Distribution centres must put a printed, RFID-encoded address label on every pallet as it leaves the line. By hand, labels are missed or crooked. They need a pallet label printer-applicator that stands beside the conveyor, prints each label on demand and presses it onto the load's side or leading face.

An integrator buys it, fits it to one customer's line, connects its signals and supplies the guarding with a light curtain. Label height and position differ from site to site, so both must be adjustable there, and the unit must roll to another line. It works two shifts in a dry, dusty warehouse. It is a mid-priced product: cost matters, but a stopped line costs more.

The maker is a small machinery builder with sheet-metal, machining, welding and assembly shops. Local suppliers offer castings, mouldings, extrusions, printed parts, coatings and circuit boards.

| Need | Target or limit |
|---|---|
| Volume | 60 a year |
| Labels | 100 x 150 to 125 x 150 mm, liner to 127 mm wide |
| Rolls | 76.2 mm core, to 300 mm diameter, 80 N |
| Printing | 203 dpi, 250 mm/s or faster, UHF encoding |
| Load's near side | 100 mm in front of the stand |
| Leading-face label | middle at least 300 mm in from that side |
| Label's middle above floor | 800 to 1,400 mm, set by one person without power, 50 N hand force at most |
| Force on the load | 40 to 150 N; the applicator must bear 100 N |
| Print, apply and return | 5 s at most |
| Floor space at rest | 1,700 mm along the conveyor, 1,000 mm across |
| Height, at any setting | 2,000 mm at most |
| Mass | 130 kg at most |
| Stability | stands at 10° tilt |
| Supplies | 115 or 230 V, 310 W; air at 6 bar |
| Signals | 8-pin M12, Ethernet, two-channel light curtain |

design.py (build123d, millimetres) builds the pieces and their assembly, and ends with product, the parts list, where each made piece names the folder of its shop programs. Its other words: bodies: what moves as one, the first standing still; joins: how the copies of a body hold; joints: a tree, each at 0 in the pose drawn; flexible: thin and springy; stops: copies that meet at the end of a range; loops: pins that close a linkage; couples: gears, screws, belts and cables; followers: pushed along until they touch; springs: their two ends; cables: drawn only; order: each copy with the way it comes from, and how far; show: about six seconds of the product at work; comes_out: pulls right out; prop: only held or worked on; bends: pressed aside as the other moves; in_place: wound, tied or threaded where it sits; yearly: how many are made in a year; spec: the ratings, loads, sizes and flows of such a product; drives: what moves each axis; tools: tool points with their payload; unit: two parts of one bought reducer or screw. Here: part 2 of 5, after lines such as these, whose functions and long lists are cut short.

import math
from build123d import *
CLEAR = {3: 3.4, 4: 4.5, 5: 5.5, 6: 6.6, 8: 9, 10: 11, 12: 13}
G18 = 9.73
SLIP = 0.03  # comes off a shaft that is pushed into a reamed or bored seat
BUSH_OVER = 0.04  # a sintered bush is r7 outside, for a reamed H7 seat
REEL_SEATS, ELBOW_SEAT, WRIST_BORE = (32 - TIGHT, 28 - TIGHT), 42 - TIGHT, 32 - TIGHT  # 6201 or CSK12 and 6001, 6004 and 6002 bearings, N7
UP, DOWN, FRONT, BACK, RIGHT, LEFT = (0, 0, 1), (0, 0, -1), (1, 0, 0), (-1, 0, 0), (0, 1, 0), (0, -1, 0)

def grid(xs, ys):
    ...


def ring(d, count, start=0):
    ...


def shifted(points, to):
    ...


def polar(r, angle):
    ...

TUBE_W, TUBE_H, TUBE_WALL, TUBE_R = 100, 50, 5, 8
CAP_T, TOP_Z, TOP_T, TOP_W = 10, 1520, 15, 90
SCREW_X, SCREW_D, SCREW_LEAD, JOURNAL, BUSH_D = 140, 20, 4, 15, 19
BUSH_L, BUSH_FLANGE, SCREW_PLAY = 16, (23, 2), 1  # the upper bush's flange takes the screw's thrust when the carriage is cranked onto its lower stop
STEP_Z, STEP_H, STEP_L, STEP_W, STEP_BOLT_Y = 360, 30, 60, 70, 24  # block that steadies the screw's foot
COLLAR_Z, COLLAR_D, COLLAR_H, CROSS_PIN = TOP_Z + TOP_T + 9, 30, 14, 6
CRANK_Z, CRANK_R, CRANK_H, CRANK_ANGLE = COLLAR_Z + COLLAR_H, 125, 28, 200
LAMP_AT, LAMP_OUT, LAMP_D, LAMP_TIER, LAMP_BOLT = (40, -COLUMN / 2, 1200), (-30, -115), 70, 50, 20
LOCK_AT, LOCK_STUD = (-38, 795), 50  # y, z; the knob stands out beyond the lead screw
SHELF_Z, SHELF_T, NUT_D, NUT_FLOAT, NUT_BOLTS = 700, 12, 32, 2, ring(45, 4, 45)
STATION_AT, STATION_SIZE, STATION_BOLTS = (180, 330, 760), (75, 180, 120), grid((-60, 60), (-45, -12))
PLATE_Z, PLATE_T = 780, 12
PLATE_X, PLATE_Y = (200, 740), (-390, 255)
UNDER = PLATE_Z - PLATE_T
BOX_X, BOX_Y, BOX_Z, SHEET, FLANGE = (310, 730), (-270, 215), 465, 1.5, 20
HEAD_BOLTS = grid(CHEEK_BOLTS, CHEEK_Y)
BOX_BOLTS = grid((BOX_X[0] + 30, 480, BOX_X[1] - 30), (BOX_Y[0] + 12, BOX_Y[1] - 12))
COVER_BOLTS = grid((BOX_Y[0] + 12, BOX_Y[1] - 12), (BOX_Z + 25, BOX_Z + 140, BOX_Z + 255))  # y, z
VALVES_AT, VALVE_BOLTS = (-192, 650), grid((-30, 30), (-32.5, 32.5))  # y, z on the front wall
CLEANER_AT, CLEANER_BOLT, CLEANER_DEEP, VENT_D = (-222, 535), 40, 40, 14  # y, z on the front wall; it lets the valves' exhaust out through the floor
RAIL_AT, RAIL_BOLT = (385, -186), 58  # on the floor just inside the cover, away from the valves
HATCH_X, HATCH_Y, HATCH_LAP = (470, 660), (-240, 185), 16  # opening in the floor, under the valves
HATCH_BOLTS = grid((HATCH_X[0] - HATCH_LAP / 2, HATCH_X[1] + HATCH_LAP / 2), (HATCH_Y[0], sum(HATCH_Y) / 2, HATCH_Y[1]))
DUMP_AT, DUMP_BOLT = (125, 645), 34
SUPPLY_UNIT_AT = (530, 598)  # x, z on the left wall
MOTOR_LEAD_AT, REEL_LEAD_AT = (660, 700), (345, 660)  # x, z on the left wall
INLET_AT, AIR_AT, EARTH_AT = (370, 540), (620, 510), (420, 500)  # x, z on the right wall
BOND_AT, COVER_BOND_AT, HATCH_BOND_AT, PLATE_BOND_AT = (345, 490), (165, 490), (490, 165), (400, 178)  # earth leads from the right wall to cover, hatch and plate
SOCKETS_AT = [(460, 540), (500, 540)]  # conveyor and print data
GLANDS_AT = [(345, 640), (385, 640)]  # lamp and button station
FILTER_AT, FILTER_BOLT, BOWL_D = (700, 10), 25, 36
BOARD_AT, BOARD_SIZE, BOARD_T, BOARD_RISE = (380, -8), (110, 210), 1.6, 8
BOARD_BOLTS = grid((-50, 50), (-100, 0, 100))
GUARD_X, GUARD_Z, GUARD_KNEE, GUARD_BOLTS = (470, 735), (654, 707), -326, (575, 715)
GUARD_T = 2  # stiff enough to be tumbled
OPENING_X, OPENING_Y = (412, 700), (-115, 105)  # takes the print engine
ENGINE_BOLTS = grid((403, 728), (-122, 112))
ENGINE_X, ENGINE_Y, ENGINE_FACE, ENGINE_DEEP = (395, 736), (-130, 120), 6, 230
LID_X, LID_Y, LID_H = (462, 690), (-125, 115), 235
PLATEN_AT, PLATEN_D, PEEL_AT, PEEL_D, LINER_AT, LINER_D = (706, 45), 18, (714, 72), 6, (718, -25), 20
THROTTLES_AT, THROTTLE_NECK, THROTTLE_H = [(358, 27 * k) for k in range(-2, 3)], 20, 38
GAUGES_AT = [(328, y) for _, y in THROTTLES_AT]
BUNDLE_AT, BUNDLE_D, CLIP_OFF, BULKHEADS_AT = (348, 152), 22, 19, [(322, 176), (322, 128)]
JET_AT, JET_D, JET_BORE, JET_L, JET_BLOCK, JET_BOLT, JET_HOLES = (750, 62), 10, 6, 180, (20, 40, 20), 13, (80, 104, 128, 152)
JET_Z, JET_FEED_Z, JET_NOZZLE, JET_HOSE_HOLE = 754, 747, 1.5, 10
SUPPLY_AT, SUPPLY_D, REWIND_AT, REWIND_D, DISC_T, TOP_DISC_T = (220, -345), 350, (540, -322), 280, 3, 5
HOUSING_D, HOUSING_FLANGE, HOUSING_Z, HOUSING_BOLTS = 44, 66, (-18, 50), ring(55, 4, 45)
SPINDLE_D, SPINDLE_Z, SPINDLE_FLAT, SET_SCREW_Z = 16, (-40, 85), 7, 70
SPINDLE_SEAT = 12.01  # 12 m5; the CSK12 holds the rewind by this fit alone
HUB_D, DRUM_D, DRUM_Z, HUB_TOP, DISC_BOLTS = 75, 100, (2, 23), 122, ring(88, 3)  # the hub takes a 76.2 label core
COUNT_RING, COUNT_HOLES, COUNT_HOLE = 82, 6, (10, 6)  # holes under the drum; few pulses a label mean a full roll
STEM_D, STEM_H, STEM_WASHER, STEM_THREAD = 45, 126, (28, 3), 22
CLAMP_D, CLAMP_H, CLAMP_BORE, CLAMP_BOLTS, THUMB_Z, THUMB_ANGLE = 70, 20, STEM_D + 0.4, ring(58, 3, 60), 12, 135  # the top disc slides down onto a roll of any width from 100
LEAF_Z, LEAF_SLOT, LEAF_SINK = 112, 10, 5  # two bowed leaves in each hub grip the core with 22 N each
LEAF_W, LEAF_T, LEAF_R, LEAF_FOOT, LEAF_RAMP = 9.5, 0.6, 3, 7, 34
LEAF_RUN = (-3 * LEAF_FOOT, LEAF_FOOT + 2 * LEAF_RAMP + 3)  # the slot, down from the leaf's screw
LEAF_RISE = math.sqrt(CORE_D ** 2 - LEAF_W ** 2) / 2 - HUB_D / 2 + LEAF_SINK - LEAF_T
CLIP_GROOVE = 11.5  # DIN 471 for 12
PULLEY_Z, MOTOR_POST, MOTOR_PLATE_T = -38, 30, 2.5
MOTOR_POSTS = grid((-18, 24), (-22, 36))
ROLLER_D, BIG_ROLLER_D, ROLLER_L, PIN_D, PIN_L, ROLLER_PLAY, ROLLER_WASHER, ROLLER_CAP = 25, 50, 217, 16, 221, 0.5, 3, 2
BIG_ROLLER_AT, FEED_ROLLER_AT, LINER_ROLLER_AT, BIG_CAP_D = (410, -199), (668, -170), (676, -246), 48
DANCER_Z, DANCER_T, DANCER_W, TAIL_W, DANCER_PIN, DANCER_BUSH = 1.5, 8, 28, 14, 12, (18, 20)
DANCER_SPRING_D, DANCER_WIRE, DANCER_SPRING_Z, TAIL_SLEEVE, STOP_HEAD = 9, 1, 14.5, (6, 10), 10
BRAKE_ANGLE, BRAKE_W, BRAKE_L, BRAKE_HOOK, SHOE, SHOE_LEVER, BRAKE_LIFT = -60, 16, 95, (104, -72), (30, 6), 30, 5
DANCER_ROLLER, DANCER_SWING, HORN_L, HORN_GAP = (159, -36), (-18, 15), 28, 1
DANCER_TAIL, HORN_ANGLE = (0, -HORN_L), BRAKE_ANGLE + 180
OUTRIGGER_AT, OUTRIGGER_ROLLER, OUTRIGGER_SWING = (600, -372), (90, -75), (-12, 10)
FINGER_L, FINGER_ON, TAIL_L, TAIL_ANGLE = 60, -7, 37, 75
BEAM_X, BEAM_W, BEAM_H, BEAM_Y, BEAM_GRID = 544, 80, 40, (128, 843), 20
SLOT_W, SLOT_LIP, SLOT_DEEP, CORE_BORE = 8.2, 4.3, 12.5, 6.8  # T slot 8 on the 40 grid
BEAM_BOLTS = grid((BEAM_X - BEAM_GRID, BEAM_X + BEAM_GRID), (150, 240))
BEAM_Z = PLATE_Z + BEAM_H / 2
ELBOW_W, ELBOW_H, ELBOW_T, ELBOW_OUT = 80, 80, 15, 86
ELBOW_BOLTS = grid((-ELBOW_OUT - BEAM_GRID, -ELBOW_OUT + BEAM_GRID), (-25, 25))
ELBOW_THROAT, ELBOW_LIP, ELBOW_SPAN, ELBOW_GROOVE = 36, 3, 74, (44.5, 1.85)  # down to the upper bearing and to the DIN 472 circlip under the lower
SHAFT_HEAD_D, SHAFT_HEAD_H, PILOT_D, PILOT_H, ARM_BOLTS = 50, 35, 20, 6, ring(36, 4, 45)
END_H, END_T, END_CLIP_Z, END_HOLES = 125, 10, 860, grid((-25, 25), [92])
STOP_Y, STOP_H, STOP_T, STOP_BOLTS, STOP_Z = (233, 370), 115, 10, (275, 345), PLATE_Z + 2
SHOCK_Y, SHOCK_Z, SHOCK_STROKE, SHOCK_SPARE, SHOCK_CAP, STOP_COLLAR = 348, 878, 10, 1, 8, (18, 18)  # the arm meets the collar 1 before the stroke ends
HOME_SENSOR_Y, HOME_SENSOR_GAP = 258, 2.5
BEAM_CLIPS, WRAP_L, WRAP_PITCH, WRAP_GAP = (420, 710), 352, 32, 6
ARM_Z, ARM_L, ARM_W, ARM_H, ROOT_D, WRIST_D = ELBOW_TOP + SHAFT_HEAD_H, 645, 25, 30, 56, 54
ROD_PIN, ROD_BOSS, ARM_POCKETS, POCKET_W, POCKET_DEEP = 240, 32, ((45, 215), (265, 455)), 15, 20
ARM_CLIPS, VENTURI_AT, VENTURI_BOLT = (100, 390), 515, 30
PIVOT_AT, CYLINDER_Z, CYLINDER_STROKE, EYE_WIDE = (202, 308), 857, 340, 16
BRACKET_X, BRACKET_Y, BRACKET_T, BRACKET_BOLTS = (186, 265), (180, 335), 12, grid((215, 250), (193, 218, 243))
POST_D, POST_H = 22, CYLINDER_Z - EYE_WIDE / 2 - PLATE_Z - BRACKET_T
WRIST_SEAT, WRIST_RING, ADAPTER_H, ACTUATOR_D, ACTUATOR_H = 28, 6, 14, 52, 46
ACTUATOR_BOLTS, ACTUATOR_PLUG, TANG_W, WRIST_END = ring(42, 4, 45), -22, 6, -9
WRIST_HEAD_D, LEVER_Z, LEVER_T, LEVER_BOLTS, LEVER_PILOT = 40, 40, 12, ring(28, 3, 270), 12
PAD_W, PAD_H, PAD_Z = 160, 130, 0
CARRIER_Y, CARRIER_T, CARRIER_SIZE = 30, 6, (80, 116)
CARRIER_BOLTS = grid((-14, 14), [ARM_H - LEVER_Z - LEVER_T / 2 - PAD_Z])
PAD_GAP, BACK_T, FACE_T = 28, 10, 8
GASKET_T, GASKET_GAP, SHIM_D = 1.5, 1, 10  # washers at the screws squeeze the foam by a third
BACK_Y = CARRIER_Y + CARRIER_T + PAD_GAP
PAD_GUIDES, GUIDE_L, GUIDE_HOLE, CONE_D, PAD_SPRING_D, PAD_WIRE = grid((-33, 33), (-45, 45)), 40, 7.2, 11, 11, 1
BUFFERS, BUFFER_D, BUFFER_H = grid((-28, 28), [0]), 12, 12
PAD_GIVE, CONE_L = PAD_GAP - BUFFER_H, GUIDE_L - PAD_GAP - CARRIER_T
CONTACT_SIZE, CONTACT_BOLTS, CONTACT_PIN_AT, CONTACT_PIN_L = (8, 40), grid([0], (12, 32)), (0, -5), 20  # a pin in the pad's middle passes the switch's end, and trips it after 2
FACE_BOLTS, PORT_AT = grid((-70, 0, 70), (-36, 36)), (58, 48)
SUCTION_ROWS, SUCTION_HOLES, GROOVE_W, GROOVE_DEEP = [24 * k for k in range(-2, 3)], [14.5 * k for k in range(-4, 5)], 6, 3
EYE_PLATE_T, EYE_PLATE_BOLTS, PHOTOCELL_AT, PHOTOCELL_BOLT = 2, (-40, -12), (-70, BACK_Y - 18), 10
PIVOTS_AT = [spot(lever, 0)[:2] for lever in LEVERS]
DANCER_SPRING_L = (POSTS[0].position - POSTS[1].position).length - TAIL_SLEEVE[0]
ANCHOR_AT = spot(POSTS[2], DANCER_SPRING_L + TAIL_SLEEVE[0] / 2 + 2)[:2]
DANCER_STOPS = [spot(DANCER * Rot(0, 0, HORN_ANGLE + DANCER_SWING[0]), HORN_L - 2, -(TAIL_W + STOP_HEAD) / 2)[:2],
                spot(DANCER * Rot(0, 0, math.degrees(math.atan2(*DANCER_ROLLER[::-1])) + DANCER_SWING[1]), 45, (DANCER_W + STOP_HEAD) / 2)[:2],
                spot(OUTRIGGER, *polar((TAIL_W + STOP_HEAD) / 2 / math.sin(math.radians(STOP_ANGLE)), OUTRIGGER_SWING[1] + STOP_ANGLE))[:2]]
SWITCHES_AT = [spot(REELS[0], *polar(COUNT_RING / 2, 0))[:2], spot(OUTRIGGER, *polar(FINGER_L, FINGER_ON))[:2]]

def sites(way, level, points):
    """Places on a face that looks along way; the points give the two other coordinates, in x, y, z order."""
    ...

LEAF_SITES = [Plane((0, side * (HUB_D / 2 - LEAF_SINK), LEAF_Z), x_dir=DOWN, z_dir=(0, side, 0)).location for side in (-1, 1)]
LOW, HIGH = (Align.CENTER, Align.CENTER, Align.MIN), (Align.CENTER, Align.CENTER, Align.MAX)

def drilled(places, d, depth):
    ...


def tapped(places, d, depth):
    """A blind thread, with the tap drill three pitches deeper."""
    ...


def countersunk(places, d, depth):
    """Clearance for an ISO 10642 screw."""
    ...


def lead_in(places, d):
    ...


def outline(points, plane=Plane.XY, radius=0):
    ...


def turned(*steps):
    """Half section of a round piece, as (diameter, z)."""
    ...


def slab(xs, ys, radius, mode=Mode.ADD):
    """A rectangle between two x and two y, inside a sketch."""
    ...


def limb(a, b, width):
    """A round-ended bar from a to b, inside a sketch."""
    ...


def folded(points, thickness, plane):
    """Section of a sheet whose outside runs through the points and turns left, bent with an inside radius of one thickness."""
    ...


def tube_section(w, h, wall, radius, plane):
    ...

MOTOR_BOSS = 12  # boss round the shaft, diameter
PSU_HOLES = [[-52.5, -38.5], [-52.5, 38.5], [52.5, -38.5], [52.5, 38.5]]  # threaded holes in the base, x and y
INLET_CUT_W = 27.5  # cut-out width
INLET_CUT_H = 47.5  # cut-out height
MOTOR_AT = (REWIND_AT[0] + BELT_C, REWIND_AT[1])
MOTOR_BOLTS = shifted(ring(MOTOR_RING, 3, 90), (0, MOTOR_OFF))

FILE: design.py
def make_head_plate():
    (back, front), (left, right), (dancer_x, dancer_y), (brake_x, brake_y) = PLATE_X, PLATE_Y, *PIVOTS_AT[:2]
    lobe = [(back, brake_y + 55), (brake_x - 20, brake_y + 20), (brake_x - 20, brake_y - 20), (dancer_x - 12, dancer_y - 20), (dancer_x + 55, dancer_y - 20), (dancer_x + 70, left)]  # under the supply disc
    with BuildPart() as plate:
        with BuildSketch():
            add(outline([(front, left), (front, right), (back, right), *lobe], radius=10))
            slab(OPENING_X, OPENING_Y, 8, Mode.SUBTRACT)
            with Locations(SUPPLY_AT, REWIND_AT):
                Circle((HOUSING_D + 0.4) / 2, mode=Mode.SUBTRACT)
            with Locations(BUNDLE_AT):
                Circle(30 / 2, mode=Mode.SUBTRACT)
        extrude(amount=PLATE_T)
        countersunk(sites(UP, PLATE_T, BOX_BOLTS), 5, PLATE_T)
        countersunk(sites(DOWN, 0, [BIG_ROLLER_AT, FEED_ROLLER_AT, LINER_ROLLER_AT]), 8, PLATE_T)
        drilled(sites(UP, PLATE_T, HEAD_BOLTS + BEAM_BOLTS), CLEAR[8], PLATE_T)
        drilled(sites(UP, PLATE_T, [ANCHOR_AT, PLATE_BOND_AT, *shifted(MOTOR_POSTS, MOTOR_AT)]), 4, PLATE_T)
        drilled(sites(UP, PLATE_T, ENGINE_BOLTS + shifted(HOUSING_BOLTS, SUPPLY_AT) + shifted(HOUSING_BOLTS, REWIND_AT)), 5, PLATE_T)
        drilled(sites(UP, PLATE_T, BRACKET_BOLTS + DANCER_STOPS), 6, PLATE_T)
        drilled(sites(UP, PLATE_T, SWITCHES_AT), 8, PLATE_T)  # M8 x 1
        drilled(sites(UP, PLATE_T, PIVOTS_AT), DANCER_BUSH[0], PLATE_T)
        lead_in(sites(UP, PLATE_T, PIVOTS_AT), DANCER_BUSH[0])
        drilled(sites(UP, PLATE_T, GAUGES_AT), G18, PLATE_T)  # the gauge goes in from above, its fitting from below
        drilled(sites(UP, PLATE_T, THROTTLES_AT), THROTTLE_NECK + 0.5, PLATE_T)
        drilled(sites(UP, PLATE_T, BULKHEADS_AT), 14, PLATE_T)
        tapped(sites(LEFT, left, grid(GUARD_BOLTS, [PLATE_T / 2])), 4, 10)
        tapped(sites(FRONT, front, grid((JET_AT[1] - JET_BOLT, JET_AT[1] + JET_BOLT), [PLATE_T / 2])), 4, 12)
    return plate.part


def make_box_shell():
    (back, front), (left, right), height = BOX_X, BOX_Y, UNDER - BOX_Z
    low = lambda points: shifted(points, (0, -BOX_Z))
    with BuildPart() as shell:
        extrude(folded([(back + 4, left), (front, left), (front, right), (back + 4, right)], SHEET, Plane.XY), height - 2 * SHEET, dir=UP)
        for path in ([(back, left + FLANGE), (back, left), (back + 4, left)], [(back + 4, right), (back, right), (back, right - FLANGE)]):
            extrude(folded(path, SHEET, Plane.XY), height - 8, dir=UP)  # flanges for the cover
        for path in ([(left + FLANGE, height), (left, height), (left, height - 4)], [(right, height - 4), (right, height), (right - FLANGE, height)]):
            extrude(folded(path, SHEET, Plane.YZ.offset(back + 8)), front - back - 16, dir=FRONT)  # flanges under the plate
        drilled(sites(UP, height, BOX_BOLTS), 6.4, SHEET)  # M5 clinch nuts
        drilled(sites(BACK, back, low(COVER_BOLTS)), 5.4, SHEET)  # M4 clinch nuts
        front_bolts = shifted(VALVE_BOLTS, VALVES_AT) + shifted(grid([0], (-CLEANER_BOLT, CLEANER_BOLT)), CLEANER_AT) + shifted(grid([0], (-DUMP_BOLT, DUMP_BOLT)), DUMP_AT)
        drilled(sites(FRONT, front, low(front_bolts)), CLEAR[4], SHEET)
        drilled(sites(FRONT, front, low([(JET_AT[1], JET_FEED_Z)])), JET_HOSE_HOLE, SHEET)
        drilled(sites(LEFT, left, low(shifted(PSU_HOLES, SUPPLY_UNIT_AT))), CLEAR[3], SHEET)
        drilled(sites(LEFT, left, low([MOTOR_LEAD_AT, REEL_LEAD_AT])), 16.2, SHEET)
        drilled(sites(RIGHT, right, low([AIR_AT, *SOCKETS_AT, *GLANDS_AT])), 16.2, SHEET)
        drilled(sites(RIGHT, right, low([EARTH_AT, BOND_AT])), CLEAR[4], SHEET)
        with BuildSketch(Plane(sites(RIGHT, right, low([INLET_AT]))[0])):
            RectangleRounded(INLET_CUT_W, INLET_CUT_H, 1)  # IEC 60320 C14 inlet
        extrude(amount=-SHEET, mode=Mode.SUBTRACT)
    return shell.part


def make_box_floor():
    with BuildPart() as floor:
        with BuildSketch():
            slab((BOX_X[0] + SHEET, BOX_X[1] - SHEET), (BOX_Y[0] + SHEET, BOX_Y[1] - SHEET), 2)
            slab(HATCH_X, HATCH_Y, 12, Mode.SUBTRACT)
        extrude(amount=SHEET)
        drilled(sites(UP, SHEET, [FILTER_AT]), BOWL_D + 1, SHEET)
        drilled(sites(UP, SHEET, [(BOX_X[1] - SHEET - CLEANER_DEEP / 2, CLEANER_AT[0])]), VENT_D + 2, SHEET)
        drilled(sites(UP, SHEET, shifted(grid([0], (-FILTER_BOLT, FILTER_BOLT)), FILTER_AT) + shifted(grid([0], (-RAIL_BOLT, RAIL_BOLT)), RAIL_AT)), CLEAR[4], SHEET)
        drilled(sites(UP, SHEET, shifted(BOARD_BOLTS, BOARD_AT)), 4.2, SHEET)  # M3 clinch standoffs
        drilled(sites(UP, SHEET, HATCH_BOLTS), 5.4, SHEET)  # M4 clinch nuts
    return floor.part


def make_box_hatch():
    with BuildPart() as hatch:
        with BuildSketch():
            slab(*[(low - HATCH_LAP, high + HATCH_LAP) for low, high in (HATCH_X, HATCH_Y)], 8)
        extrude(amount=SHEET)
        drilled(sites(UP, SHEET, [*HATCH_BOLTS, HATCH_BOND_AT]), CLEAR[4], SHEET)
    return hatch.part


def make_box_cover():
    with BuildPart() as cover:
        with BuildSketch():
            slab(BOX_Y, (0, UNDER - BOX_Z - 2), 3)
            for height in (45, 245):  # air comes in low and leaves high
                with Locations((sum(BOX_Y) / 2, height)):
                    with GridLocations(90, 12, 4, 3):
                        SlotOverall(70, 4, mode=Mode.SUBTRACT)
        extrude(amount=SHEET)
        drilled(sites(UP, SHEET, shifted([*COVER_BOLTS, COVER_BOND_AT], (0, -BOX_Z))), CLEAR[4], SHEET)
    return cover.part


def make_drive_guard():
    """Hood under the plate's overhang; z = 0 is the plate's underside."""
    (back, front), side, inner = GUARD_X, PLATE_Y[0] - GUARD_T, BOX_Y[0] - 1
    floor, knee = GUARD_Z[0] - UNDER, GUARD_Z[1] - UNDER
    with BuildPart() as guard:
        extrude(folded([(side, -1), (side, knee), (GUARD_KNEE, floor), (inner, floor)], GUARD_T, Plane.YZ.offset(back + 5)), front - back - 10, dir=FRONT)
        for path in ([(back, side + 8), (back, side), (back + 8, side)], [(front - 8, side), (front, side), (front, side + 8)]):
            extrude(folded(path, GUARD_T, Plane.XY.offset(knee + 4)), -knee - 5, dir=UP)
        for x in (back, front - GUARD_T):  # end walls
            extrude(outline([(side + 5, -1), (side + 5, knee - 4), (GUARD_KNEE, floor), (inner, floor), (inner, -1)], Plane.YZ.offset(x)), GUARD_T, dir=FRONT)
        extrude(outline([(GUARD_BOLTS[0] - 12, -1), (GUARD_BOLTS[1] + 12, -1), (GUARD_BOLTS[1] + 12, PLATE_T - 0.5), (GUARD_BOLTS[0] - 12, PLATE_T - 0.5)], Plane.XZ.offset(-side)), GUARD_T, dir=RIGHT)
        drilled(sites(LEFT, side, grid(GUARD_BOLTS, [PLATE_T / 2])), CLEAR[4], GUARD_T)
    return guard.part


def make_motor_plate():
    (x0, y0), (x1, y1) = min(MOTOR_POSTS), max(MOTOR_POSTS)
    with BuildPart() as plate:
        with BuildSketch():
            slab((x0 - 11, x1 + 11), (y0 - 8, y1 + 8), 5)
            Circle((MOTOR_BOSS + 0.4) / 2, mode=Mode.SUBTRACT)
            with Locations(*MOTOR_POSTS):
                SlotOverall(CLEAR[4] + 5, CLEAR[4], mode=Mode.SUBTRACT)  # to tension the belt
        extrude(amount=MOTOR_PLATE_T)
        drilled(sites(UP, MOTOR_PLATE_T, MOTOR_BOLTS), CLEAR[3], MOTOR_PLATE_T)
    return plate.part


def make_jet_block():
    with BuildPart() as block:
        Box(*JET_BLOCK)
        drilled(sites(UP, JET_BLOCK[2] / 2, [(0, 0)]), JET_D, JET_BLOCK[2])
        drilled(sites(FRONT, JET_BLOCK[0] / 2, grid((-JET_BOLT, JET_BOLT), [0])), CLEAR[4], JET_BLOCK[0])
        drilled(sites(FRONT, JET_BLOCK[0] / 2, [(0, 0)]), 4, JET_BLOCK[0] / 2)
    return block.part


def make_jet_tube():
    """Blows the label's leading edge onto the pad; a plug shuts its top."""
    with BuildPart() as tube:
        revolve(turned((JET_BORE, 0), (JET_D, 0), (JET_D, JET_L), (JET_BORE, JET_L)), Axis.Z)
        drilled(sites(FRONT, JET_D / 2, grid([0], JET_HOLES)), JET_NOZZLE, JET_D / 2)
    return tube.part


def make_controller_board():
    with BuildPart() as board:
        with BuildSketch():
            RectangleRounded(*BOARD_SIZE, 3)
        extrude(amount=BOARD_T)
        drilled(sites(UP, BOARD_T, BOARD_BOLTS), 3.2, BOARD_T)
    return board.part


# ---- Reels and web path


def make_reel_housing():
    (low, high), (lower, upper) = HOUSING_Z, REEL_SEATS
    with BuildPart() as housing:
        revolve(turned((lower + 1, low), (HOUSING_FLANGE - 1, low), (HOUSING_FLANGE, low + 0.5), (HOUSING_FLANGE, -PLATE_T), (HOUSING_D, -PLATE_T), (HOUSING_D, high - 1), (HOUSING_D - 2, high),
                       (upper + 1, high), (upper, high - 0.5), (upper, high - 8), (24, high - 8), (24, low + 10), (lower, low + 10), (lower, low + 0.5)), Axis.Z)
        drilled(sites(DOWN, low, HOUSING_BOLTS), CLEAR[5], -PLATE_T - low)
    return housing.part


def make_reel_shaft():
    (low, high), (under, over), d = SPINDLE_Z, HOUSING_Z, SPINDLE_D - SLIP
    with BuildPart() as shaft:
        revolve(turned((0, low), (7, low), (8, low + 0.5), (8, under - 3), (11, under - 3), (SPINDLE_SEAT, under - 2.5), (SPINDLE_SEAT, under - 1.1), (CLIP_GROOVE, under - 1.1), (CLIP_GROOVE, under), (SPINDLE_SEAT, under),
                       (SPINDLE_SEAT, over), (d, over), (d, high - 0.5), (d - 1, high), (0, high)), Axis.Z)
        with Locations((SPINDLE_FLAT, 0, SET_SCREW_Z)):
            Box(4, SPINDLE_D, 12, align=(Align.MIN, Align.CENTER, Align.CENTER), mode=Mode.SUBTRACT)
    return shaft.part


def make_reel_hub():
    (low, shelf), room, top, pilot = DRUM_Z, HOUSING_Z[1] + 3, HUB_TOP + PILOT_H, PILOT_D - SLIP
    with BuildPart() as hub:
        revolve(turned((HOUSING_D + 5, low), (DRUM_D - 1, low), (DRUM_D, low + 0.5), (DRUM_D, shelf), (HUB_D, shelf), (HUB_D, HUB_TOP - 4), (HUB_D - 4, HUB_TOP), (pilot, HUB_TOP), (pilot, top - 0.5), (pilot - 1, top),
                       (8, top), (8, top - STEM_THREAD), (6.8, top - STEM_THREAD), (6.8, SPINDLE_Z[1]), (SPINDLE_D, SPINDLE_Z[1]), (SPINDLE_D, room + 0.5), (SPINDLE_D + 1, room), (HOUSING_D + 4, room), (HOUSING_D + 4, low + 0.5)), Axis.Z)
        for site in LEAF_SITES:
            with BuildSketch(Plane(site)):
                limb((LEAF_RUN[0], 0), (LEAF_RUN[1], 0), LEAF_SLOT)
            extrude(amount=LEAF_SINK, mode=Mode.SUBTRACT)
        tapped(LEAF_SITES, 3, 7)
        tapped(sites(UP, shelf, DISC_BOLTS), 3, 8)
        drilled(sites(DOWN, low, ring(COUNT_RING, COUNT_HOLES, 30)), *COUNT_HOLE)
        with Locations(*sites(DOWN, low + COUNT_HOLE[1], ring(COUNT_RING, COUNT_HOLES, 30))):  # the drill's point
            Cone(0.25, COUNT_HOLE[0] / 2, 0.28 * COUNT_HOLE[0], align=HIGH, mode=Mode.SUBTRACT)
        drilled(sites(FRONT, HUB_D / 2, [(0, SET_SCREW_Z)]), 6, HUB_D / 2)
    return hub.part


def make_core_leaf():
    """Drawn pressed in by the core, which comes on along x, up a ramp of 8 degrees; the far end slides in the hub's slot."""
    with BuildPart() as leaf:
        with BuildSketch(Plane.XZ):
            with BuildLine():
                FilletPolyline(*shifted([(-LEAF_FOOT, 0), (LEAF_FOOT, 0), (LEAF_FOOT + LEAF_RAMP, LEAF_RISE), (LEAF_FOOT + 2 * LEAF_RAMP, 0)], (0, LEAF_T / 2)), radius=LEAF_R + LEAF_T / 2)
            trace(line_width=LEAF_T)
        extrude(amount=LEAF_W / 2, both=True)
        drilled(sites(UP, LEAF_T, [(0, 0)]), CLEAR[3], LEAF_T)
    return leaf.part


def make_reel_stem():
    with BuildPart() as stem:
        revolve(turned((PILOT_D + 1, 0), (STEM_D - 1, 0), (STEM_D, 0.5), (STEM_D, STEM_H - 3), (STEM_D - 6, STEM_H), (CLEAR[8], STEM_H), (CLEAR[8], PILOT_H + 1), (PILOT_D, PILOT_H + 1), (PILOT_D, 0.5)), Axis.Z)
    return stem.part


def make_reel_collar():
    """Carries the top disc; half a turn of the thumb screw frees it."""
    with BuildPart() as collar:
        revolve(turned((CLAMP_BORE + 1, 0), (CLAMP_D - 1, 0), (CLAMP_D, 0.5), (CLAMP_D, CLAMP_H - 3), (CLAMP_D - 6, CLAMP_H), (CLAMP_BORE, CLAMP_H), (CLAMP_BORE, 0.5)), Axis.Z)
        tapped(sites(DOWN, 0, CLAMP_BOLTS), 4, 9)
        drilled(sites(FRONT, CLAMP_D / 2, [(0, THUMB_Z)]), 5, CLAMP_D / 2)
    return collar.part


def lower_disc(d, windows):
    with BuildPart() as disc:
        with BuildSketch():
            Circle(d / 2)
            Circle((HUB_D + 0.4) / 2, mode=Mode.SUBTRACT)
            for radius in windows:
                for k in range(3):
                    SlotArc(Edge.make_circle(radius, start_angle=120 * k + 60, end_angle=120 * k + 100), 8, mode=Mode.SUBTRACT)
        extrude(amount=DISC_T)
        countersunk(sites(UP, DISC_T, DISC_BOLTS), 3, DISC_T)
    return disc.part


def upper_disc(d):
    with BuildPart() as disc:
        with BuildSketch():
            Circle(d / 2)
            Circle((STEM_D + 1) / 2, mode=Mode.SUBTRACT)
        extrude(amount=TOP_DISC_T)
        drilled(sites(UP, TOP_DISC_T, CLAMP_BOLTS), 5, TOP_DISC_T)
    return disc.part


def make_supply_disc():
    return lower_disc(SUPPLY_D, ())


def make_rewind_disc():
    return lower_disc(REWIND_D, (70, 110))


def make_supply_top_disc():
    return upper_disc(SUPPLY_D)


def make_rewind_top_disc():
    return upper_disc(REWIND_D)


def roller(d):
    with BuildPart() as part:
        revolve(turned((PIN_D + ROLLER_PLAY, 0), (d - 2, 0), (d, 1), (d, ROLLER_L - 1), (d - 2, ROLLER_L), (PIN_D + ROLLER_PLAY, ROLLER_L)), Axis.Z)
    return part.part


def make_web_roller():
    return roller(ROLLER_D)


def make_large_roller():
    return roller(BIG_ROLLER_D)


def make_large_roller_cap():
    with BuildPart() as cap:
        with BuildSketch():
            Circle(BIG_CAP_D / 2)
            Circle(CLEAR[6] / 2, mode=Mode.SUBTRACT)
        extrude(amount=ROLLER_CAP)
    return cap.part


def make_roller_pin():
    with BuildPart() as pin:
        revolve(turned((0, 0), (PIN_D - 1, 0), (PIN_D, 0.5), (PIN_D, PIN_L - 0.5), (PIN_D - 1, PIN_L), (0, PIN_L)), Axis.Z)
        tapped(sites(DOWN, 0, [(0, 0)]), 8, 16)
        tapped(sites(UP, PIN_L, [(0, 0)]), 6, 13)
    return pin.part


def dancer_arm(roller_at, tail, finger):
    """The origin is its pivot: the long leg carries the roller, the tail the spring."""
    with BuildPart() as lever:
        with BuildSketch():
            limb((0, 0), roller_at, DANCER_W)
            limb((0, 0), tail, TAIL_W)
            limb((0, 0), finger, TAIL_W)
        extrude(amount=DANCER_T)
        drilled(sites(UP, DANCER_T, [(0, 0)]), 10, DANCER_T)
        drilled(sites(UP, DANCER_T, [tail]), 4, DANCER_T)
        countersunk(sites(DOWN, 0, [roller_at]), 8, DANCER_T)
    return lever.part


def make_outrigger():
    return dancer_arm(OUTRIGGER_ROLLER, polar(TAIL_L, TAIL_ANGLE), (FINGER_L, 0))


def make_dancer():
    return dancer_arm(DANCER_ROLLER, DANCER_TAIL, polar(HORN_L, HORN_ANGLE))


def make_brake_lever():
    """The origin is its pivot; the shoe and the dancer's horn bear on its +y edge."""
    with BuildPart() as lever:
        with BuildSketch():
            Circle(DANCER_PIN)
            limb((0, 0), (BRAKE_L + 3, 0), BRAKE_W)
            limb((BRAKE_L + 3, 0), BRAKE_HOOK, BRAKE_W)
        extrude(amount=DANCER_T)
        drilled(sites(UP, DANCER_T, [(0, 0)]), 10, DANCER_T)
        drilled(sites(UP, DANCER_T, [BRAKE_HOOK]), 4, DANCER_T)
    return lever.part


def make_brake_shoe():
    long, thick = SHOE
    with BuildPart() as shoe:
        with BuildSketch():
            Rectangle(long, 2 * thick, align=(Align.CENTER, Align.MIN))
            with Locations((0, thick + DRUM_D / 2)):
                Circle(DRUM_D / 2, mode=Mode.SUBTRACT)
        extrude(amount=DANCER_T)
    return shoe.part


def make_dancer_spring():
    return sleeve(DANCER_SPRING_D - 2 * DANCER_WIRE, DANCER_SPRING_D, DANCER_SPRING_L)


# ---- Beam, elbow and cylinder mount


def make_beam():
    """Slot 8 profile, 80 x 40, along z."""
    slot = [(SLOT_W / 2, 1), (SLOT_W / 2, -SLOT_LIP), (10, -SLOT_LIP), (10, -6.8), (4.3, -SLOT_DEEP)]
    room = [(7.5, 17.5), (7.5, 11.5), (13.5, 5.5), (13.5, -5.5), (7.5, -11.5), (7.5, -17.5)]
    mouths = [Location((x, side * BEAM_H / 2), 90 - 90 * side) for x in (-BEAM_GRID, BEAM_GRID) for side in (-1, 1)] + [Location((side * BEAM_W / 2, 0), -90 * side) for side in (-1, 1)]
    slot_face, room_face = (outline(half + [(-x, y) for x, y in half[::-1]]) for half in (slot[::-1], room[::-1]))
    with BuildPart() as beam:
        with BuildSketch():
            RectangleRounded(BEAM_W, BEAM_H, 3)
            add(room_face, mode=Mode.SUBTRACT)
            with Locations(*mouths):
                add(slot_face, mode=Mode.SUBTRACT)
            with GridLocations(BEAM_W - 10.4, BEAM_H - 10.4, 2, 2):
                Rectangle(5, 5, mode=Mode.SUBTRACT)
            with GridLocations(2 * BEAM_GRID, 0, 2, 1):
                Circle(CORE_BORE / 2, mode=Mode.SUBTRACT)
        extrude(amount=BEAM_Y[1] - BEAM_Y[0])
        drilled(sites(UP, BEAM_Y[1] - BEAM_Y[0], grid((-BEAM_GRID, BEAM_GRID), [0])), 8, 18)
    return beam.part


def make_end_plate():
    with BuildPart() as plate:
        with BuildSketch():
            slab((-BEAM_W / 2, BEAM_W / 2), (-BEAM_H / 2, END_H - BEAM_H / 2), 4)
        extrude(amount=END_T)
        drilled(sites(UP, END_T, grid((-BEAM_GRID, BEAM_GRID), [0])), CLEAR[8], END_T)
        drilled(sites(UP, END_T, [(0, END_CLIP_Z - BEAM_Z)]), 6, END_T)
        drilled(sites(UP, END_T, END_HOLES), CLEAR[6], END_T)
    return plate.part


def make_stop_plate():
    with BuildPart() as plate:
        with BuildSketch():
            slab((0, STOP_Y[1] - STOP_Y[0]), (0, STOP_H), 8)
        extrude(amount=STOP_T)
        place = lambda ys, z: sites(UP, STOP_T, shifted(grid(ys, [z]), (-STOP_Y[0], -STOP_Z)))
        drilled(place(STOP_BOLTS, BEAM_Z), CLEAR[8], STOP_T)
        drilled(place([SHOCK_Y], SHOCK_Z), 14, STOP_T)
        drilled(place([HOME_SENSOR_Y], SHOCK_Z), 12, STOP_T)
    return plate.part


def make_elbow_block():
    """Hooks over the beam's top and side and butts on the end plate; one bore takes both 6004 bearings. z = 0 is its top."""
    (groove, wide), side = ELBOW_GROOVE, BEAM_W / 2 - ELBOW_OUT
    with BuildPart() as body:
        with BuildSketch():
            Circle(ELBOW_W / 2)
            slab((side - BEAM_W, 4), (-ELBOW_W / 2, ELBOW_W / 2), 4)
        extrude(amount=-ELBOW_H)
        block((side - BEAM_W, side), (-ELBOW_W, ELBOW_W), (-ELBOW_H, -ELBOW_T), Mode.SUBTRACT)
        revolve(turned((0, -ELBOW_H), (ELBOW_SEAT + 1, -ELBOW_H), (ELBOW_SEAT, 0.5 - ELBOW_H), (ELBOW_SEAT, -ELBOW_SPAN - wide), (groove, -ELBOW_SPAN - wide), (groove, -ELBOW_SPAN), (ELBOW_SEAT, -ELBOW_SPAN),
                       (ELBOW_SEAT, -ELBOW_LIP), (ELBOW_THROAT, -ELBOW_LIP), (ELBOW_THROAT, 0), (0, 0)), Axis.Z, mode=Mode.SUBTRACT)
        drilled(sites(UP, 0, ELBOW_BOLTS), CLEAR[8], ELBOW_T)
    return body.part


def make_elbow_shaft():
    """z = 0 is the elbow block's top; the tail is M16."""
    seat, end, top, pilot = 0.5 - ELBOW_SPAN, -ELBOW_SPAN - 23, SHAFT_HEAD_H + PILOT_H, PILOT_D - SLIP
    with BuildPart() as shaft:
        revolve(turned((0, end), (13, end), (16, end + 1.5), (16, seat - 4.15), (13, seat - 4.15), (13, seat), (19, seat), (20, seat + 0.5), (20, -ELBOW_LIP), (26, -ELBOW_LIP), (26, 2), (SHAFT_HEAD_D - 1, 2), (SHAFT_HEAD_D, 2.5),
                       (SHAFT_HEAD_D, SHAFT_HEAD_H - 0.5), (SHAFT_HEAD_D - 1, SHAFT_HEAD_H), (pilot, SHAFT_HEAD_H), (pilot, top - 0.5), (pilot - 1, top), (0, top)), Axis.Z)
        tapped(sites(UP, SHAFT_HEAD_H, ARM_BOLTS), 6, 17)
    return shaft.part


def sleeve(bore, d, length):
    with BuildPart() as part:
        revolve(turned((bore, 0), (d, 0), (d, length), (bore, length)), Axis.Z)
    return part.part


def make_elbow_spacer():
    """Between the inner rings; the lower bearing is pressed in until it meets it, so the nut doesn't load the balls."""
    return sleeve(20.2, 25, ELBOW_SPAN - ELBOW_LIP - 24)


def make_cylinder_bracket():
    with BuildPart() as bracket:
        with BuildSketch():
            slab(*zip(*shifted(zip(BRACKET_X, BRACKET_Y), (-PIVOT_AT[0], -PIVOT_AT[1]))), 5)
        extrude(amount=BRACKET_T)
        drilled(sites(UP, BRACKET_T, shifted(BRACKET_BOLTS, (-PIVOT_AT[0], -PIVOT_AT[1]))), CLEAR[6], BRACKET_T)
        countersunk(sites(DOWN, 0, [(0, 0)]), 10, BRACKET_T)
    return bracket.part


def make_cylinder_post():
    with BuildPart() as post:
        revolve(turned((0, 0), (POST_D - 1, 0), (POST_D, 0.5), (POST_D, POST_H - 2), (POST_D - 4, POST_H), (0, POST_H)), Axis.Z)
        tapped(sites(DOWN, 0, [(0, 0)]), 10, 15)
        tapped(sites(UP, POST_H, [(0, 0)]), 6, 13)
    return post.part


# ---- Arm, wrist and pad


def make_swing_arm():
    with BuildPart() as arm:
        with BuildSketch() as plan:
            limb((0, 0), (ARM_L, 0), ARM_W)
            for x, d in ((0, ROOT_D), (ROD_PIN, ROD_BOSS), (ARM_L, WRIST_D)):
                with Locations((x, 0)):
                    Circle(d / 2)
            fillet([v for v in plan.vertices() if abs(abs(v.Y) - ARM_W / 2) < 0.01], 12)
        extrude(amount=ARM_H)
        with BuildSketch():
            for span in ARM_POCKETS:
                slab(span, (-POCKET_W / 2, POCKET_W / 2), 6)
        extrude(amount=POCKET_DEEP, mode=Mode.SUBTRACT)
        drilled(sites(DOWN, 0, [(0, 0)]), PILOT_D, ARM_H)
        drilled(sites(DOWN, 0, ARM_BOLTS), CLEAR[6], ARM_H)
        drilled(sites(DOWN, 0, [(ROD_PIN, 0)]), 10, ARM_H)
        drilled(sites(UP, ARM_H, [(ARM_L, 0)]), WRIST_BORE, WRIST_SEAT)  # two 6002 bearings
        drilled(sites(DOWN, 0, [(ARM_L, 0)]), 27, ARM_H)
        lead_in(sites(DOWN, 0, [(0, 0)]), PILOT_D)
        lead_in(sites(UP, ARM_H, [(ARM_L, 0)]), WRIST_BORE)
        tapped(sites(UP, ARM_H, shifted(ACTUATOR_BOLTS, (ARM_L, 0))), 4, 12)
        drilled(sites(UP, ARM_H, grid(ARM_CLIPS, [0])), 6, ARM_H - POCKET_DEEP)
        tapped(sites(UP, ARM_H, grid((VENTURI_AT - VENTURI_BOLT, VENTURI_AT + VENTURI_BOLT), [0])), 4, 12)
    return arm.part

def make_wrist_shaft():
    groove, top, pilot = WRIST_SEAT - 18 - WRIST_RING, LEVER_Z + 5, LEVER_PILOT - SLIP
    with BuildPart() as shaft:
        revolve(turned((0, WRIST_END), (14, WRIST_END), (15, WRIST_END + 0.5), (15, groove - 1.1), (14.3, groove - 1.1), (14.3, groove), (15, groove), (15, WRIST_SEAT), (20, WRIST_SEAT), (20, ARM_H + 2),
                       (WRIST_HEAD_D, ARM_H + 2), (WRIST_HEAD_D, LEVER_Z - 0.5), (WRIST_HEAD_D - 1, LEVER_Z), (pilot, LEVER_Z), (pilot, top - 0.5), (pilot - 1, top), (0, top)), Axis.Z)
        with Locations((0, 0, WRIST_END)):
            Box(20, TANG_W + 0.1, 7, align=LOW, mode=Mode.SUBTRACT)  # takes the actuator's tang
        drilled(sites(UP, LEVER_Z, LEVER_BOLTS), 5, LEVER_Z - ARM_H - 2)
    return shaft.part


def make_wrist_ring():
    return sleeve(27, 31.9, WRIST_RING)


def make_wrist_adapter():
    """Its spigot holds the bearings in the arm, and it carries the actuator."""
    spigot, d = WRIST_SEAT - 18 - WRIST_RING, WRIST_BORE - SLIP
    with BuildPart() as adapter:
        revolve(turned((27, -ADAPTER_H), (ACTUATOR_D - 1, -ADAPTER_H), (ACTUATOR_D, 0.5 - ADAPTER_H), (ACTUATOR_D, 0), (d, 0), (d, spigot - 0.5), (d - 1, spigot), (27, spigot)), Axis.Z)
        drilled(sites(UP, 0, ACTUATOR_BOLTS), CLEAR[4], ADAPTER_H)
    return adapter.part


def make_pad_lever():
    with BuildPart() as lever:
        extrude(outline([(-22, -22), (22, -22), (28, CARRIER_Y), (-28, CARRIER_Y)], radius=6), LEVER_T)
        drilled(sites(UP, LEVER_T, [(0, 0)]), LEVER_PILOT, LEVER_T)
        lead_in(sites(DOWN, 0, [(0, 0)]), LEVER_PILOT)
        countersunk(sites(UP, LEVER_T, LEVER_BOLTS), 5, LEVER_T)
        tapped(sites(RIGHT, CARRIER_Y, [(x, LEVER_T / 2) for x, _ in CARRIER_BOLTS]), 6, 12)
    return lever.part


# The pad's plates lie with the side that faces the load down, at z = 0.


def make_pad_carrier():
    with BuildPart() as carrier:
        with BuildSketch():
            RectangleRounded(*CARRIER_SIZE, 6)
        extrude(amount=CARRIER_T)
        drilled(sites(UP, CARRIER_T, PAD_GUIDES), GUIDE_HOLE, CARRIER_T)
        with Locations(*sites(UP, CARRIER_T, PAD_GUIDES)):  # seats for the cones
            Cone(GUIDE_HOLE / 2, CONE_D / 2, (CONE_D - GUIDE_HOLE) / 2, align=HIGH, mode=Mode.SUBTRACT)
        drilled(sites(UP, CARRIER_T, CARRIER_BOLTS), CLEAR[6], CARRIER_T)
        drilled(sites(UP, CARRIER_T, BUFFERS), 4, CARRIER_T)
        countersunk(sites(UP, CARRIER_T, CONTACT_BOLTS), 3, CARRIER_T)
        drilled(sites(UP, CARRIER_T, [CONTACT_PIN_AT]), 12, CARRIER_T)
    return carrier.part


def make_pad_cone():
    """Under the head of a guide; z = 0 is the carrier's back."""
    tip = GUIDE_HOLE - 0.2
    with BuildPart() as cone:
        revolve(turned((6, (tip - CONE_D) / 2), (tip, (tip - CONE_D) / 2), (CONE_D, 0), (CONE_D, CONE_L), (6, CONE_L)), Axis.Z)
    return cone.part


def make_pad_spring():
    return sleeve(PAD_SPRING_D - 2 * PAD_WIRE, PAD_SPRING_D, PAD_GAP)


def make_pad_back():
    with BuildPart() as back:
        with BuildSketch():
            RectangleRounded(PAD_W, PAD_H, 3)
        extrude(amount=BACK_T)
        drilled(sites(UP, BACK_T, PAD_GUIDES), 5, BACK_T)
        drilled(sites(UP, BACK_T, [*FACE_BOLTS, CONTACT_PIN_AT]), 4, BACK_T)
        drilled(sites(UP, BACK_T, [PORT_AT]), G18, BACK_T)
        tapped(sites(RIGHT, PAD_H / 2, grid(EYE_PLATE_BOLTS, [BACK_T / 2])), 4, 8)
    return back.part


def make_pad_gasket():
    with BuildPart() as gasket:
        with BuildSketch():
            RectangleRounded(PAD_W, PAD_H, 3)
        extrude(amount=GASKET_T)
        drilled(sites(UP, GASKET_T, FACE_BOLTS), SHIM_D + 0.5, GASKET_T)
        drilled(sites(UP, GASKET_T, [PORT_AT]), GROOVE_W, GASKET_T)
    return gasket.part


def make_pad_face():
    with BuildPart() as face:
        with BuildSketch():
            RectangleRounded(PAD_W, PAD_H, 3)
        extrude(amount=FACE_T)
        chamfer(face.edges().group_by(Axis.Z)[0], 1.5)  # leads the label on
        with BuildSketch(Plane.XY.offset(FACE_T)):
            for y in SUCTION_ROWS:
                limb((SUCTION_HOLES[0], y), (SUCTION_HOLES[-1], y), GROOVE_W)
            limb((PORT_AT[0], SUCTION_ROWS[0]), (PORT_AT[0], SUCTION_ROWS[-1]), GROOVE_W)
        extrude(amount=-GROOVE_DEEP, mode=Mode.SUBTRACT)
        drilled(sites(UP, FACE_T, grid(SUCTION_HOLES, SUCTION_ROWS)), 1.5, FACE_T)
        countersunk(sites(DOWN, 0, FACE_BOLTS), 4, FACE_T)
    return face.part


def make_photocell_plate():
    with BuildPart() as plate:
        extrude(outline([(-PAD_W / 2, PHOTOCELL_AT[1] - 18), (PHOTOCELL_AT[0] + 10, PHOTOCELL_AT[1] - 18), (0, BACK_Y - 1), (0, BACK_Y + BACK_T), (-PAD_W / 2, BACK_Y + BACK_T)], radius=2), EYE_PLATE_T)
        drilled(sites(UP, EYE_PLATE_T, grid(EYE_PLATE_BOLTS, [BACK_Y + BACK_T / 2])), CLEAR[4], EYE_PLATE_T)
        drilled(sites(UP, EYE_PLATE_T, shifted(grid([0], (-PHOTOCELL_BOLT, PHOTOCELL_BOLT)), PHOTOCELL_AT)), CLEAR[3], EYE_PLATE_T)
    return plate.part


# ---- Standard parts

CAP_HEAD = {3: (5.5, 2.5), 4: (7, 3), 5: (8.5, 4), 6: (10, 5), 8: (13, 6), 10: (16, 8)}  # head, key
SMALL_KEY = {3: 2, 4: 2.5, 5: 3, 6: 4, 8: 5, 10: 6}


def socket(z, key, depth):
    with BuildSketch(Plane.XY.offset(z)) as hexagon:
        RegularPolygon(key / 2, 6, major_radius=False)
    extrude(hexagon.sketch, -depth, mode=Mode.SUBTRACT)


def block(xs, ys, zs, mode=Mode.ADD):
    with Locations((sum(xs) / 2, sum(ys) / 2, sum(zs) / 2)):
        Box(xs[1] - xs[0], ys[1] - ys[0], zs[1] - zs[0], mode=mode)


def pillar(points, d, zs, mode=Mode.ADD):
    with Locations(*sites(UP, zs[0], points)):
        Cylinder(d / 2, zs[1] - zs[0], align=LOW, mode=mode)


def stub(places, d, length):
    with Locations(*places):
        Cylinder(d / 2, length, align=LOW)


def round_part(*steps):
    with BuildPart() as part:
        revolve(turned(*steps), Axis.Z)
    return part.part


def make_cap_screw(d, length):
    head, key = CAP_HEAD[d]
    with BuildPart() as screw:
        revolve(turned((0, -length), (0.8 * d, -length), (d, 0.1 * d - length), (d, 0), (head, 0), (head, 0.9 * d), (head - 0.2 * d, d), (0, d)), Axis.Z)
        socket(d, key, 0.55 * d)
    return screw.part


def make_flat_screw(d, length):
    with BuildPart() as screw:
        revolve(turned((0, -length), (0.8 * d, -length), (d, 0.1 * d - length), (d, -0.62 * d), (2.24 * d, 0), (0, 0)), Axis.Z)
        socket(0, SMALL_KEY[d], 0.44 * d)
    return screw.part


def make_button_screw(d, length):
    head = (1.9 if d < 6 else 1.75) * d
    with BuildPart() as screw:
        revolve(turned((0, -length), (0.8 * d, -length), (d, 0.12 * d - length), (d, 0), (head, 0), (head, 0.08 * d), (0.82 * head, 0.33 * d), (0.48 * head, 0.55 * d), (0, 0.55 * d)), Axis.Z)
        socket(0.55 * d, SMALL_KEY[d], 0.35 * d)
    return screw.part


def make_set_screw(d, length):
    with BuildPart() as screw:
        revolve(turned((0, -length), (0.66 * d, -length), (d, 0.17 * d - length), (d, 0), (0, 0)), Axis.Z)
        socket(0, d / 2, 0.5 * d)
    return screw.part


def make_shoulder_screw(d, length, thread, thread_length, head, height):
    """z = 0 is the shoulder's seat."""
    with BuildPart() as screw:
        revolve(turned((0, -thread_length), (thread, -thread_length), (thread, 0), (d - 0.04, 0), (d - 0.04, length), (head, length), (head, length + height), (0, length + height)), Axis.Z)
        socket(length + height, d / 2, 0.6 * height)
    return screw.part


def make_nut(d, flats, height):
    with BuildPart() as nut:
        with BuildSketch():
            RegularPolygon(flats / 2, 6, major_radius=False)
        extrude(amount=height)
        edge = min(0.093 * flats, height / 3)
        revolve(turned((d, 0), (flats, 0), (1.16 * flats, edge), (1.16 * flats, height - edge), (flats, height), (d, height)), Axis.Z, mode=Mode.INTERSECT)
    return nut.part


def make_lock_nut(d, flats, height):
    with BuildPart() as nut:
        add(make_nut(d, flats, height))
        revolve(turned((d, height), (0.94 * flats, height), (0.8 * flats, height + 0.3 * d), (d, height + 0.3 * d)), Axis.Z)
    return nut.part


def make_clinch_nut(d, shank, body):
    return round_part((d, -0.9), (shank, -0.9), (shank, 0), (body, 0), (body, 2), (d, 2))


def make_dowel(d, length):
    return round_part((0, 0), (d - 0.4, 0), (d, 0.6), (d, length - 0.6), (d - 0.4, length), (0, length))


def make_inner_ring(bore, d, width):
    return sleeve(bore, bore + 0.318 * (d - bore), width)


def make_outer_ring(bore, d, width):
    seal, rim = bore + 0.318 * (d - bore) + 0.1, d - 0.318 * (d - bore)
    return round_part((seal, 0.3), (rim, 0.3), (rim, 0), (d, 0), (d, width), (rim, width), (rim, width - 0.3), (seal, width - 0.3))


def make_circlip(groove, width, lug):
    with BuildPart() as clip:
        with BuildSketch():
            with Locations((0, 0.2 * width)):
                Circle(groove / 2 + 0.8 * width)
            with Locations((0, -groove / 2 - lug / 2 + 0.6)):
                Rectangle(10, lug)
            Circle(groove / 2, mode=Mode.SUBTRACT)
            Rectangle(3.3, groove, align=(Align.CENTER, Align.MAX), mode=Mode.SUBTRACT)
            with Locations(*grid((-3.4, 3.4), [-groove / 2 - lug / 2 + 0.8])):
                Circle(0.85, mode=Mode.SUBTRACT)
        extrude(amount=1)
    return clip.part


def make_bore_circlip():
    """DIN 472, 42 x 1.75."""
    rim = ELBOW_GROOVE[0] / 2
    with BuildPart() as clip:
        with BuildSketch():
            Circle(rim)
            with Locations((0, -1)):
                Circle(rim - 3.1, mode=Mode.SUBTRACT)
            with Locations(*grid((-7, 7), [4.2 - rim])):
                Circle(3)
                Circle(1.25, mode=Mode.SUBTRACT)
            Rectangle(8, 2 * rim, align=(Align.CENTER, Align.MAX), mode=Mode.SUBTRACT)
            Circle(rim, mode=Mode.INTERSECT)
        extrude(amount=1.75)
    return clip.part


def make_thumb_screw():
    """DIN 464, M5 x 16; z = 0 is its tip."""
    with BuildPart() as screw:
        revolve(turned((0, 0), (4, 0), (5, 0.5), (5, 16), (10, 16), (10, 23.5), (19, 23.5), (20, 24), (20, 27), (19, 27.5), (0, 27.5)), Axis.Z)
        with Locations((0, 0, 25.5)):
            with PolarLocations(10, 24):  # knurl
                Box(0.9, 0.9, 4, rotation=(0, 0, 45), mode=Mode.SUBTRACT)
    return screw.part


def make_slot_nut(d):
    """z = 0 is the profile's face, and the slot runs along y."""
    half = [(3.9, -1.5), (3.9, -SLOT_LIP), (8, -SLOT_LIP), (8, -8), (5, -11)]
    with BuildPart() as nut:
        extrude(outline(half + [(-x, z) for x, z in half[::-1]], Plane.XZ), 10, both=True)
        drilled([Location()], d, 12)
    return nut.part


def make_hose_clip(d, off, wide, hole):
    """The tab lies on z = 0; the loop stands beside it, at -y."""
    loop = d / 2 + 1
    with BuildPart() as clip:
        with BuildSketch(Plane.YZ):
            with Locations((-off, loop)):
                Circle(loop)
            slab((-off, wide / 2 + 0.5), (0, 1.5), 0.2)
            with Locations((-off, loop)):
                Circle(d / 2, mode=Mode.SUBTRACT)
        extrude(amount=wide / 2, both=True)
        drilled([Pos(0, 0, 1.5)], hole, 1.5)
    return clip.part


def make_spiral_wrap():  # it runs the whole bundle, and only its straight lengths are drawn
    with BuildPart() as wrap:
        add(sleeve(BUNDLE_D - 2, BUNDLE_D, WRAP_L))
        with BuildLine() as turn:
            Helix(WRAP_PITCH, WRAP_PITCH, BUNDLE_D / 2)
        gap = sweep(turned((BUNDLE_D - 4, 0), (BUNDLE_D + 2, 0), (BUNDLE_D + 2, WRAP_GAP), (BUNDLE_D - 4, WRAP_GAP)), turn.line, is_frenet=True, mode=Mode.PRIVATE)
        for k in range(1, WRAP_L // WRAP_PITCH - 2):
            add(Pos(0, 0, (k + 0.25) * WRAP_PITCH) * gap, mode=Mode.SUBTRACT)
    return wrap.part


def make_union_elbow():
    """z = 0 is the end of the tube that it is pushed onto; its other leg points along -x."""
    with BuildPart() as elbow:
        pillar([(0, 0)], JET_D + 6, (-13, 8))
        stub(sites(BACK, 0, [(0, JET_FEED_Z - JET_Z)]), 10, 16)
        drilled([Pos(0, 0, 8)], JET_D - 0.04, 8)  # collet
        drilled([Location()], JET_BORE, 8)
        drilled(sites(BACK, -16, [(0, JET_FEED_Z - JET_Z)]), 6, 18)
    return elbow.part


def make_cable_bush(hole, bore, wall):
    return round_part((bore, -wall), (hole, -wall), (hole, 0), (hole + 4, 0), (hole + 4, 2), (bore, 2))


def make_gland():
    with BuildPart() as gland:
        revolve(turned((10, -8), (16, -8), (16, 0), (15.2, 0), (15.2, 5.5), (21.2, 5.5), (21.2, 19), (15.2, 25), (10, 25)), Axis.Z)
        add(make_nut(10, 19, 3.5))
    return gland.part


def make_tube_plug():
    wide, high, radius = TUBE_W - 2 * TUBE_WALL, TUBE_H - 2 * TUBE_WALL, TUBE_R - TUBE_WALL
    with BuildPart() as plug:
        with BuildSketch():
            RectangleRounded(TUBE_W, TUBE_H, TUBE_R)
        extrude(amount=5, taper=15)
        extrude(tube_section(wide - 1.5, high - 1.5, 2, radius - 0.5, Plane.XY), -20)
        for depth in (5, 10, 15):  # the ribs are 0.5 oversize as sold, and are drawn bent in
            extrude(tube_section(wide + 0.08, high + 0.08, 2, radius + 0.04, Plane.XY.offset(-depth)), -3)
    return plug.part


def make_pulley(teeth, bore, hub, flange, screw):
    """GT2, hub down."""
    tip = teeth / math.pi - 0.254
    with BuildSketch() as rim:
        Circle(tip)
        with PolarLocations(tip, teeth):
            RectangleRounded(1.5, 1.3, 0.5, mode=Mode.SUBTRACT)
    with BuildPart() as pulley:
        pillar([(0, 0)], hub, (0, 7))
        pillar([(0, 0)], flange, (7, 8))
        extrude(Pos(0, 0, 8) * rim.sketch, 7)
        pillar([(0, 0)], flange, (15, 16))
        drilled([Pos(0, 0, 16)], bore, 16)
        drilled(sites(FRONT, hub / 2, [(0, 3.5)]), screw, hub / 2)
    return pulley.part


# ---- Bought units, outside only

CLIP_LOOP, LUG_T, TOOTHED_T = BUNDLE_D / 2 + 1, 1.6, 0.5
VALVE_PORTS, VALVE_EXHAUST = [14 * k for k in range(-2, 3)], CLEANER_AT[0] - VALVES_AT[0]
HOME_GAP = ELBOW_OUT - ARM_W / 2 - BEAM_W / 2 - STOP_T  # from the stop plate to the arm at home
SHOCK_NOSE = HOME_GAP - SHOCK_CAP - SHOCK_SPARE


def make_lead_screw():
    """Tr20 x 4 with journals; z = 0 is its lower end."""
    z = lambda height: height - STEP_Z - 2
    with BuildPart() as screw:
        d, low, high = JOURNAL - SLIP, z(STEP_Z + STEP_H + BUSH_FLANGE[1] + SCREW_PLAY), z(TOP_Z - BUSH_FLANGE[1] - SCREW_PLAY)
        revolve(turned((0, 0), (d - 1, 0), (d, 0.5), (d, low), (SCREW_D, low + 2.5), (SCREW_D, high), (d, high), (d, z(CRANK_Z + CRANK_H - 3)), (0, z(CRANK_Z + CRANK_H - 3))), Axis.Z)
        drilled(sites(FRONT, JOURNAL / 2, [(0, z(COLLAR_Z + COLLAR_H / 2)), (0, z(CRANK_Z + 10))]), CROSS_PIN, JOURNAL)
    return screw.part


def make_screw_bush():
    """z = 0 is the face that the flange lies on."""
    d, (flange, t) = BUSH_D + BUSH_OVER, BUSH_FLANGE
    return round_part((JOURNAL, t - BUSH_L), (d, t - BUSH_L), (d, 0), (flange, 0), (flange, t), (JOURNAL, t))


def make_lead_nut():
    with BuildPart() as nut:
        revolve(turned((SCREW_D + 0.1, -12), (55, -12), (55, 0), (NUT_D, 0), (NUT_D, 32), (SCREW_D + 0.1, 32)), Axis.Z)
        drilled(sites(UP, 0, NUT_BOLTS), CLEAR[6], 12)
    return nut.part


def make_crank():
    with BuildPart() as crank:
        with BuildSketch(Plane.XY.offset(CRANK_H - 13)):
            limb((0, 0), (CRANK_R, 0), 22)
        extrude(amount=13)
        pillar([(0, 0)], COLLAR_D, (0, CRANK_H))
        fillet(crank.edges().group_by(Axis.Z)[-1], 3)
        pillar([(CRANK_R, 0)], 10, (CRANK_H, CRANK_H + 60))
        drilled(sites(DOWN, 0, [(0, 0)]), JOURNAL, CRANK_H - 2.5)
        drilled(sites(FRONT, COLLAR_D / 2, [(0, 10)]), CROSS_PIN, COLLAR_D)
    return crank.part


def make_crank_grip():
    return round_part((10.2, 0.3), (19, 0.3), (25, 30), (26, 72), (22, 78), (0, 78), (0, 60.3), (10.2, 60.3))


def make_lock_knob():
    """z = 0 is its tip."""
    with BuildPart() as knob:
        with BuildSketch(Plane.XY.offset(LOCK_STUD + 10)):
            Circle(20)
            with PolarLocations(23, 7):
                Circle(6, mode=Mode.SUBTRACT)
        extrude(amount=13)
        pillar([(0, 0)], 18, (LOCK_STUD, LOCK_STUD + 10))
        pillar([(0, 0)], 8, (0, LOCK_STUD))
    return knob.part


def make_lamp_bracket():
    """Swivel foot, arm and socket; the origin is the foot's seat on the column, and the lamp's cable runs inside."""
    elbow = Vector(*LAMP_OUT, 0)
    ball = Vector(0, -34, 0)
    with BuildPart() as bracket:
        stub(sites(LEFT, 0, [(0, 0)]), 56, 8)
        stub(sites(LEFT, 0, [(0, 0)]), 26, 30)
        with Locations(ball):
            Sphere(15)
        stub([Plane(ball, z_dir=elbow - ball).location], 24, (elbow - ball).length)
        with Locations(elbow):
            add(round_part((0, -22), (40, -22), (LAMP_D - 8, -8), (LAMP_D, 13), (0, 13)))
        stub([Plane(ball, z_dir=(-1, 0, 1)).location], 16, 36)  # swivel lock
        drilled([Pos(*LAMP_OUT, 13)], 20, 20)
        drilled(sites(RIGHT, 0, [(0, 0)]), 12, 38)
        drilled(sites(RIGHT, 0, [(0, 0)]), 18, 3)
        drilled([Plane(ball, z_dir=ball - elbow).location], 12, (elbow - ball).length)
        drilled(sites(LEFT, -8, grid([0], (-LAMP_BOLT, LAMP_BOLT))), CLEAR[5], 8)
    return bracket.part


def make_lamp_base():
    return round_part((0, -32), (20, -32), (20, -22), (LAMP_D, -22), (LAMP_D, 0), (0, 0))


def make_lamp_lens():
    return round_part((0, 0), (LAMP_D - 3, 0), (LAMP_D - 3, 3), (LAMP_D, 4), (LAMP_D, LAMP_TIER - 1), (LAMP_D - 3, LAMP_TIER), (0, LAMP_TIER))


def make_lamp_cap():
    return round_part((0, 0), (LAMP_D, 0), (LAMP_D, 20), (LAMP_D - 8, 25), (0, 25))


def make_station_case():
    """The origin is the middle of its back."""
    deep, wide, high = STATION_SIZE
    with BuildPart() as case:
        Box(deep, wide, high, align=(Align.MAX, Align.CENTER, Align.CENTER))
        fillet(case.edges().filter_by(Axis.X), 6)
        stub(sites(BACK, -deep, grid((-45, 0, 45), [15])), 28, 10)  # reset, feed, start
        stub(sites(DOWN, -high / 2, [(-deep / 2, 0)]), 16, 18)  # cable gland
        drilled(sites(FRONT, 0, STATION_BOLTS), 4, 11)
    return case.part


def make_stop_button():
    return round_part((0, 0), (22, 0), (22, 9), (30, 10), (30, 15), (22, 19), (0, 20))


def make_engine_frame():
    """Face plate, electronics case and the rollers and tie plate of the mechanism; z = 0 is the head plate's top."""
    top = LID_H - 25
    with BuildPart() as frame:
        with BuildSketch():
            slab(ENGINE_X, ENGINE_Y, 4)
        extrude(amount=ENGINE_FACE)
        with BuildSketch():
            slab((OPENING_X[0] + 2, OPENING_X[1] - 2), (OPENING_Y[0] + 2, OPENING_Y[1] - 2), 8)
        extrude(amount=-ENGINE_DEEP)
        pillar([(697, -100), (703, -48)], 10, (0, top))
        pillar([(701, -74)], 14, (0, top))
        pillar([PEEL_AT], PEEL_D, (0, top))
        pillar([LINER_AT], LINER_D, (0, top))
        block((660, 694), (15, 70), (0, top - 8))  # printhead and its bracket
        block((650, 672), (-100, -10), (0, top - 8))  # media guide and gap sensor
        extrude(outline([(693, -107), (709, -107), (729, -40), (738, 0), (738, 22), (720, 77), (693, 77)], Plane.XY.offset(top), 3), 6)
        pillar([(701, -74), LINER_AT, PLATEN_AT, (728, 12)], 9, (top, top + 11))
        pillar([PLATEN_AT], 8.2, (1, top + 5), Mode.SUBTRACT)
        drilled(sites(UP, ENGINE_FACE, ENGINE_BOLTS), CLEAR[5], ENGINE_FACE)
    return frame.part


def make_engine_platen():
    top = LID_H - 25
    return round_part((0, 1.2), (8, 1.2), (8, ENGINE_FACE + 1), (PLATEN_D, ENGINE_FACE + 1), (PLATEN_D, top - 1), (8, top - 1), (8, top + 4), (0, top + 4))
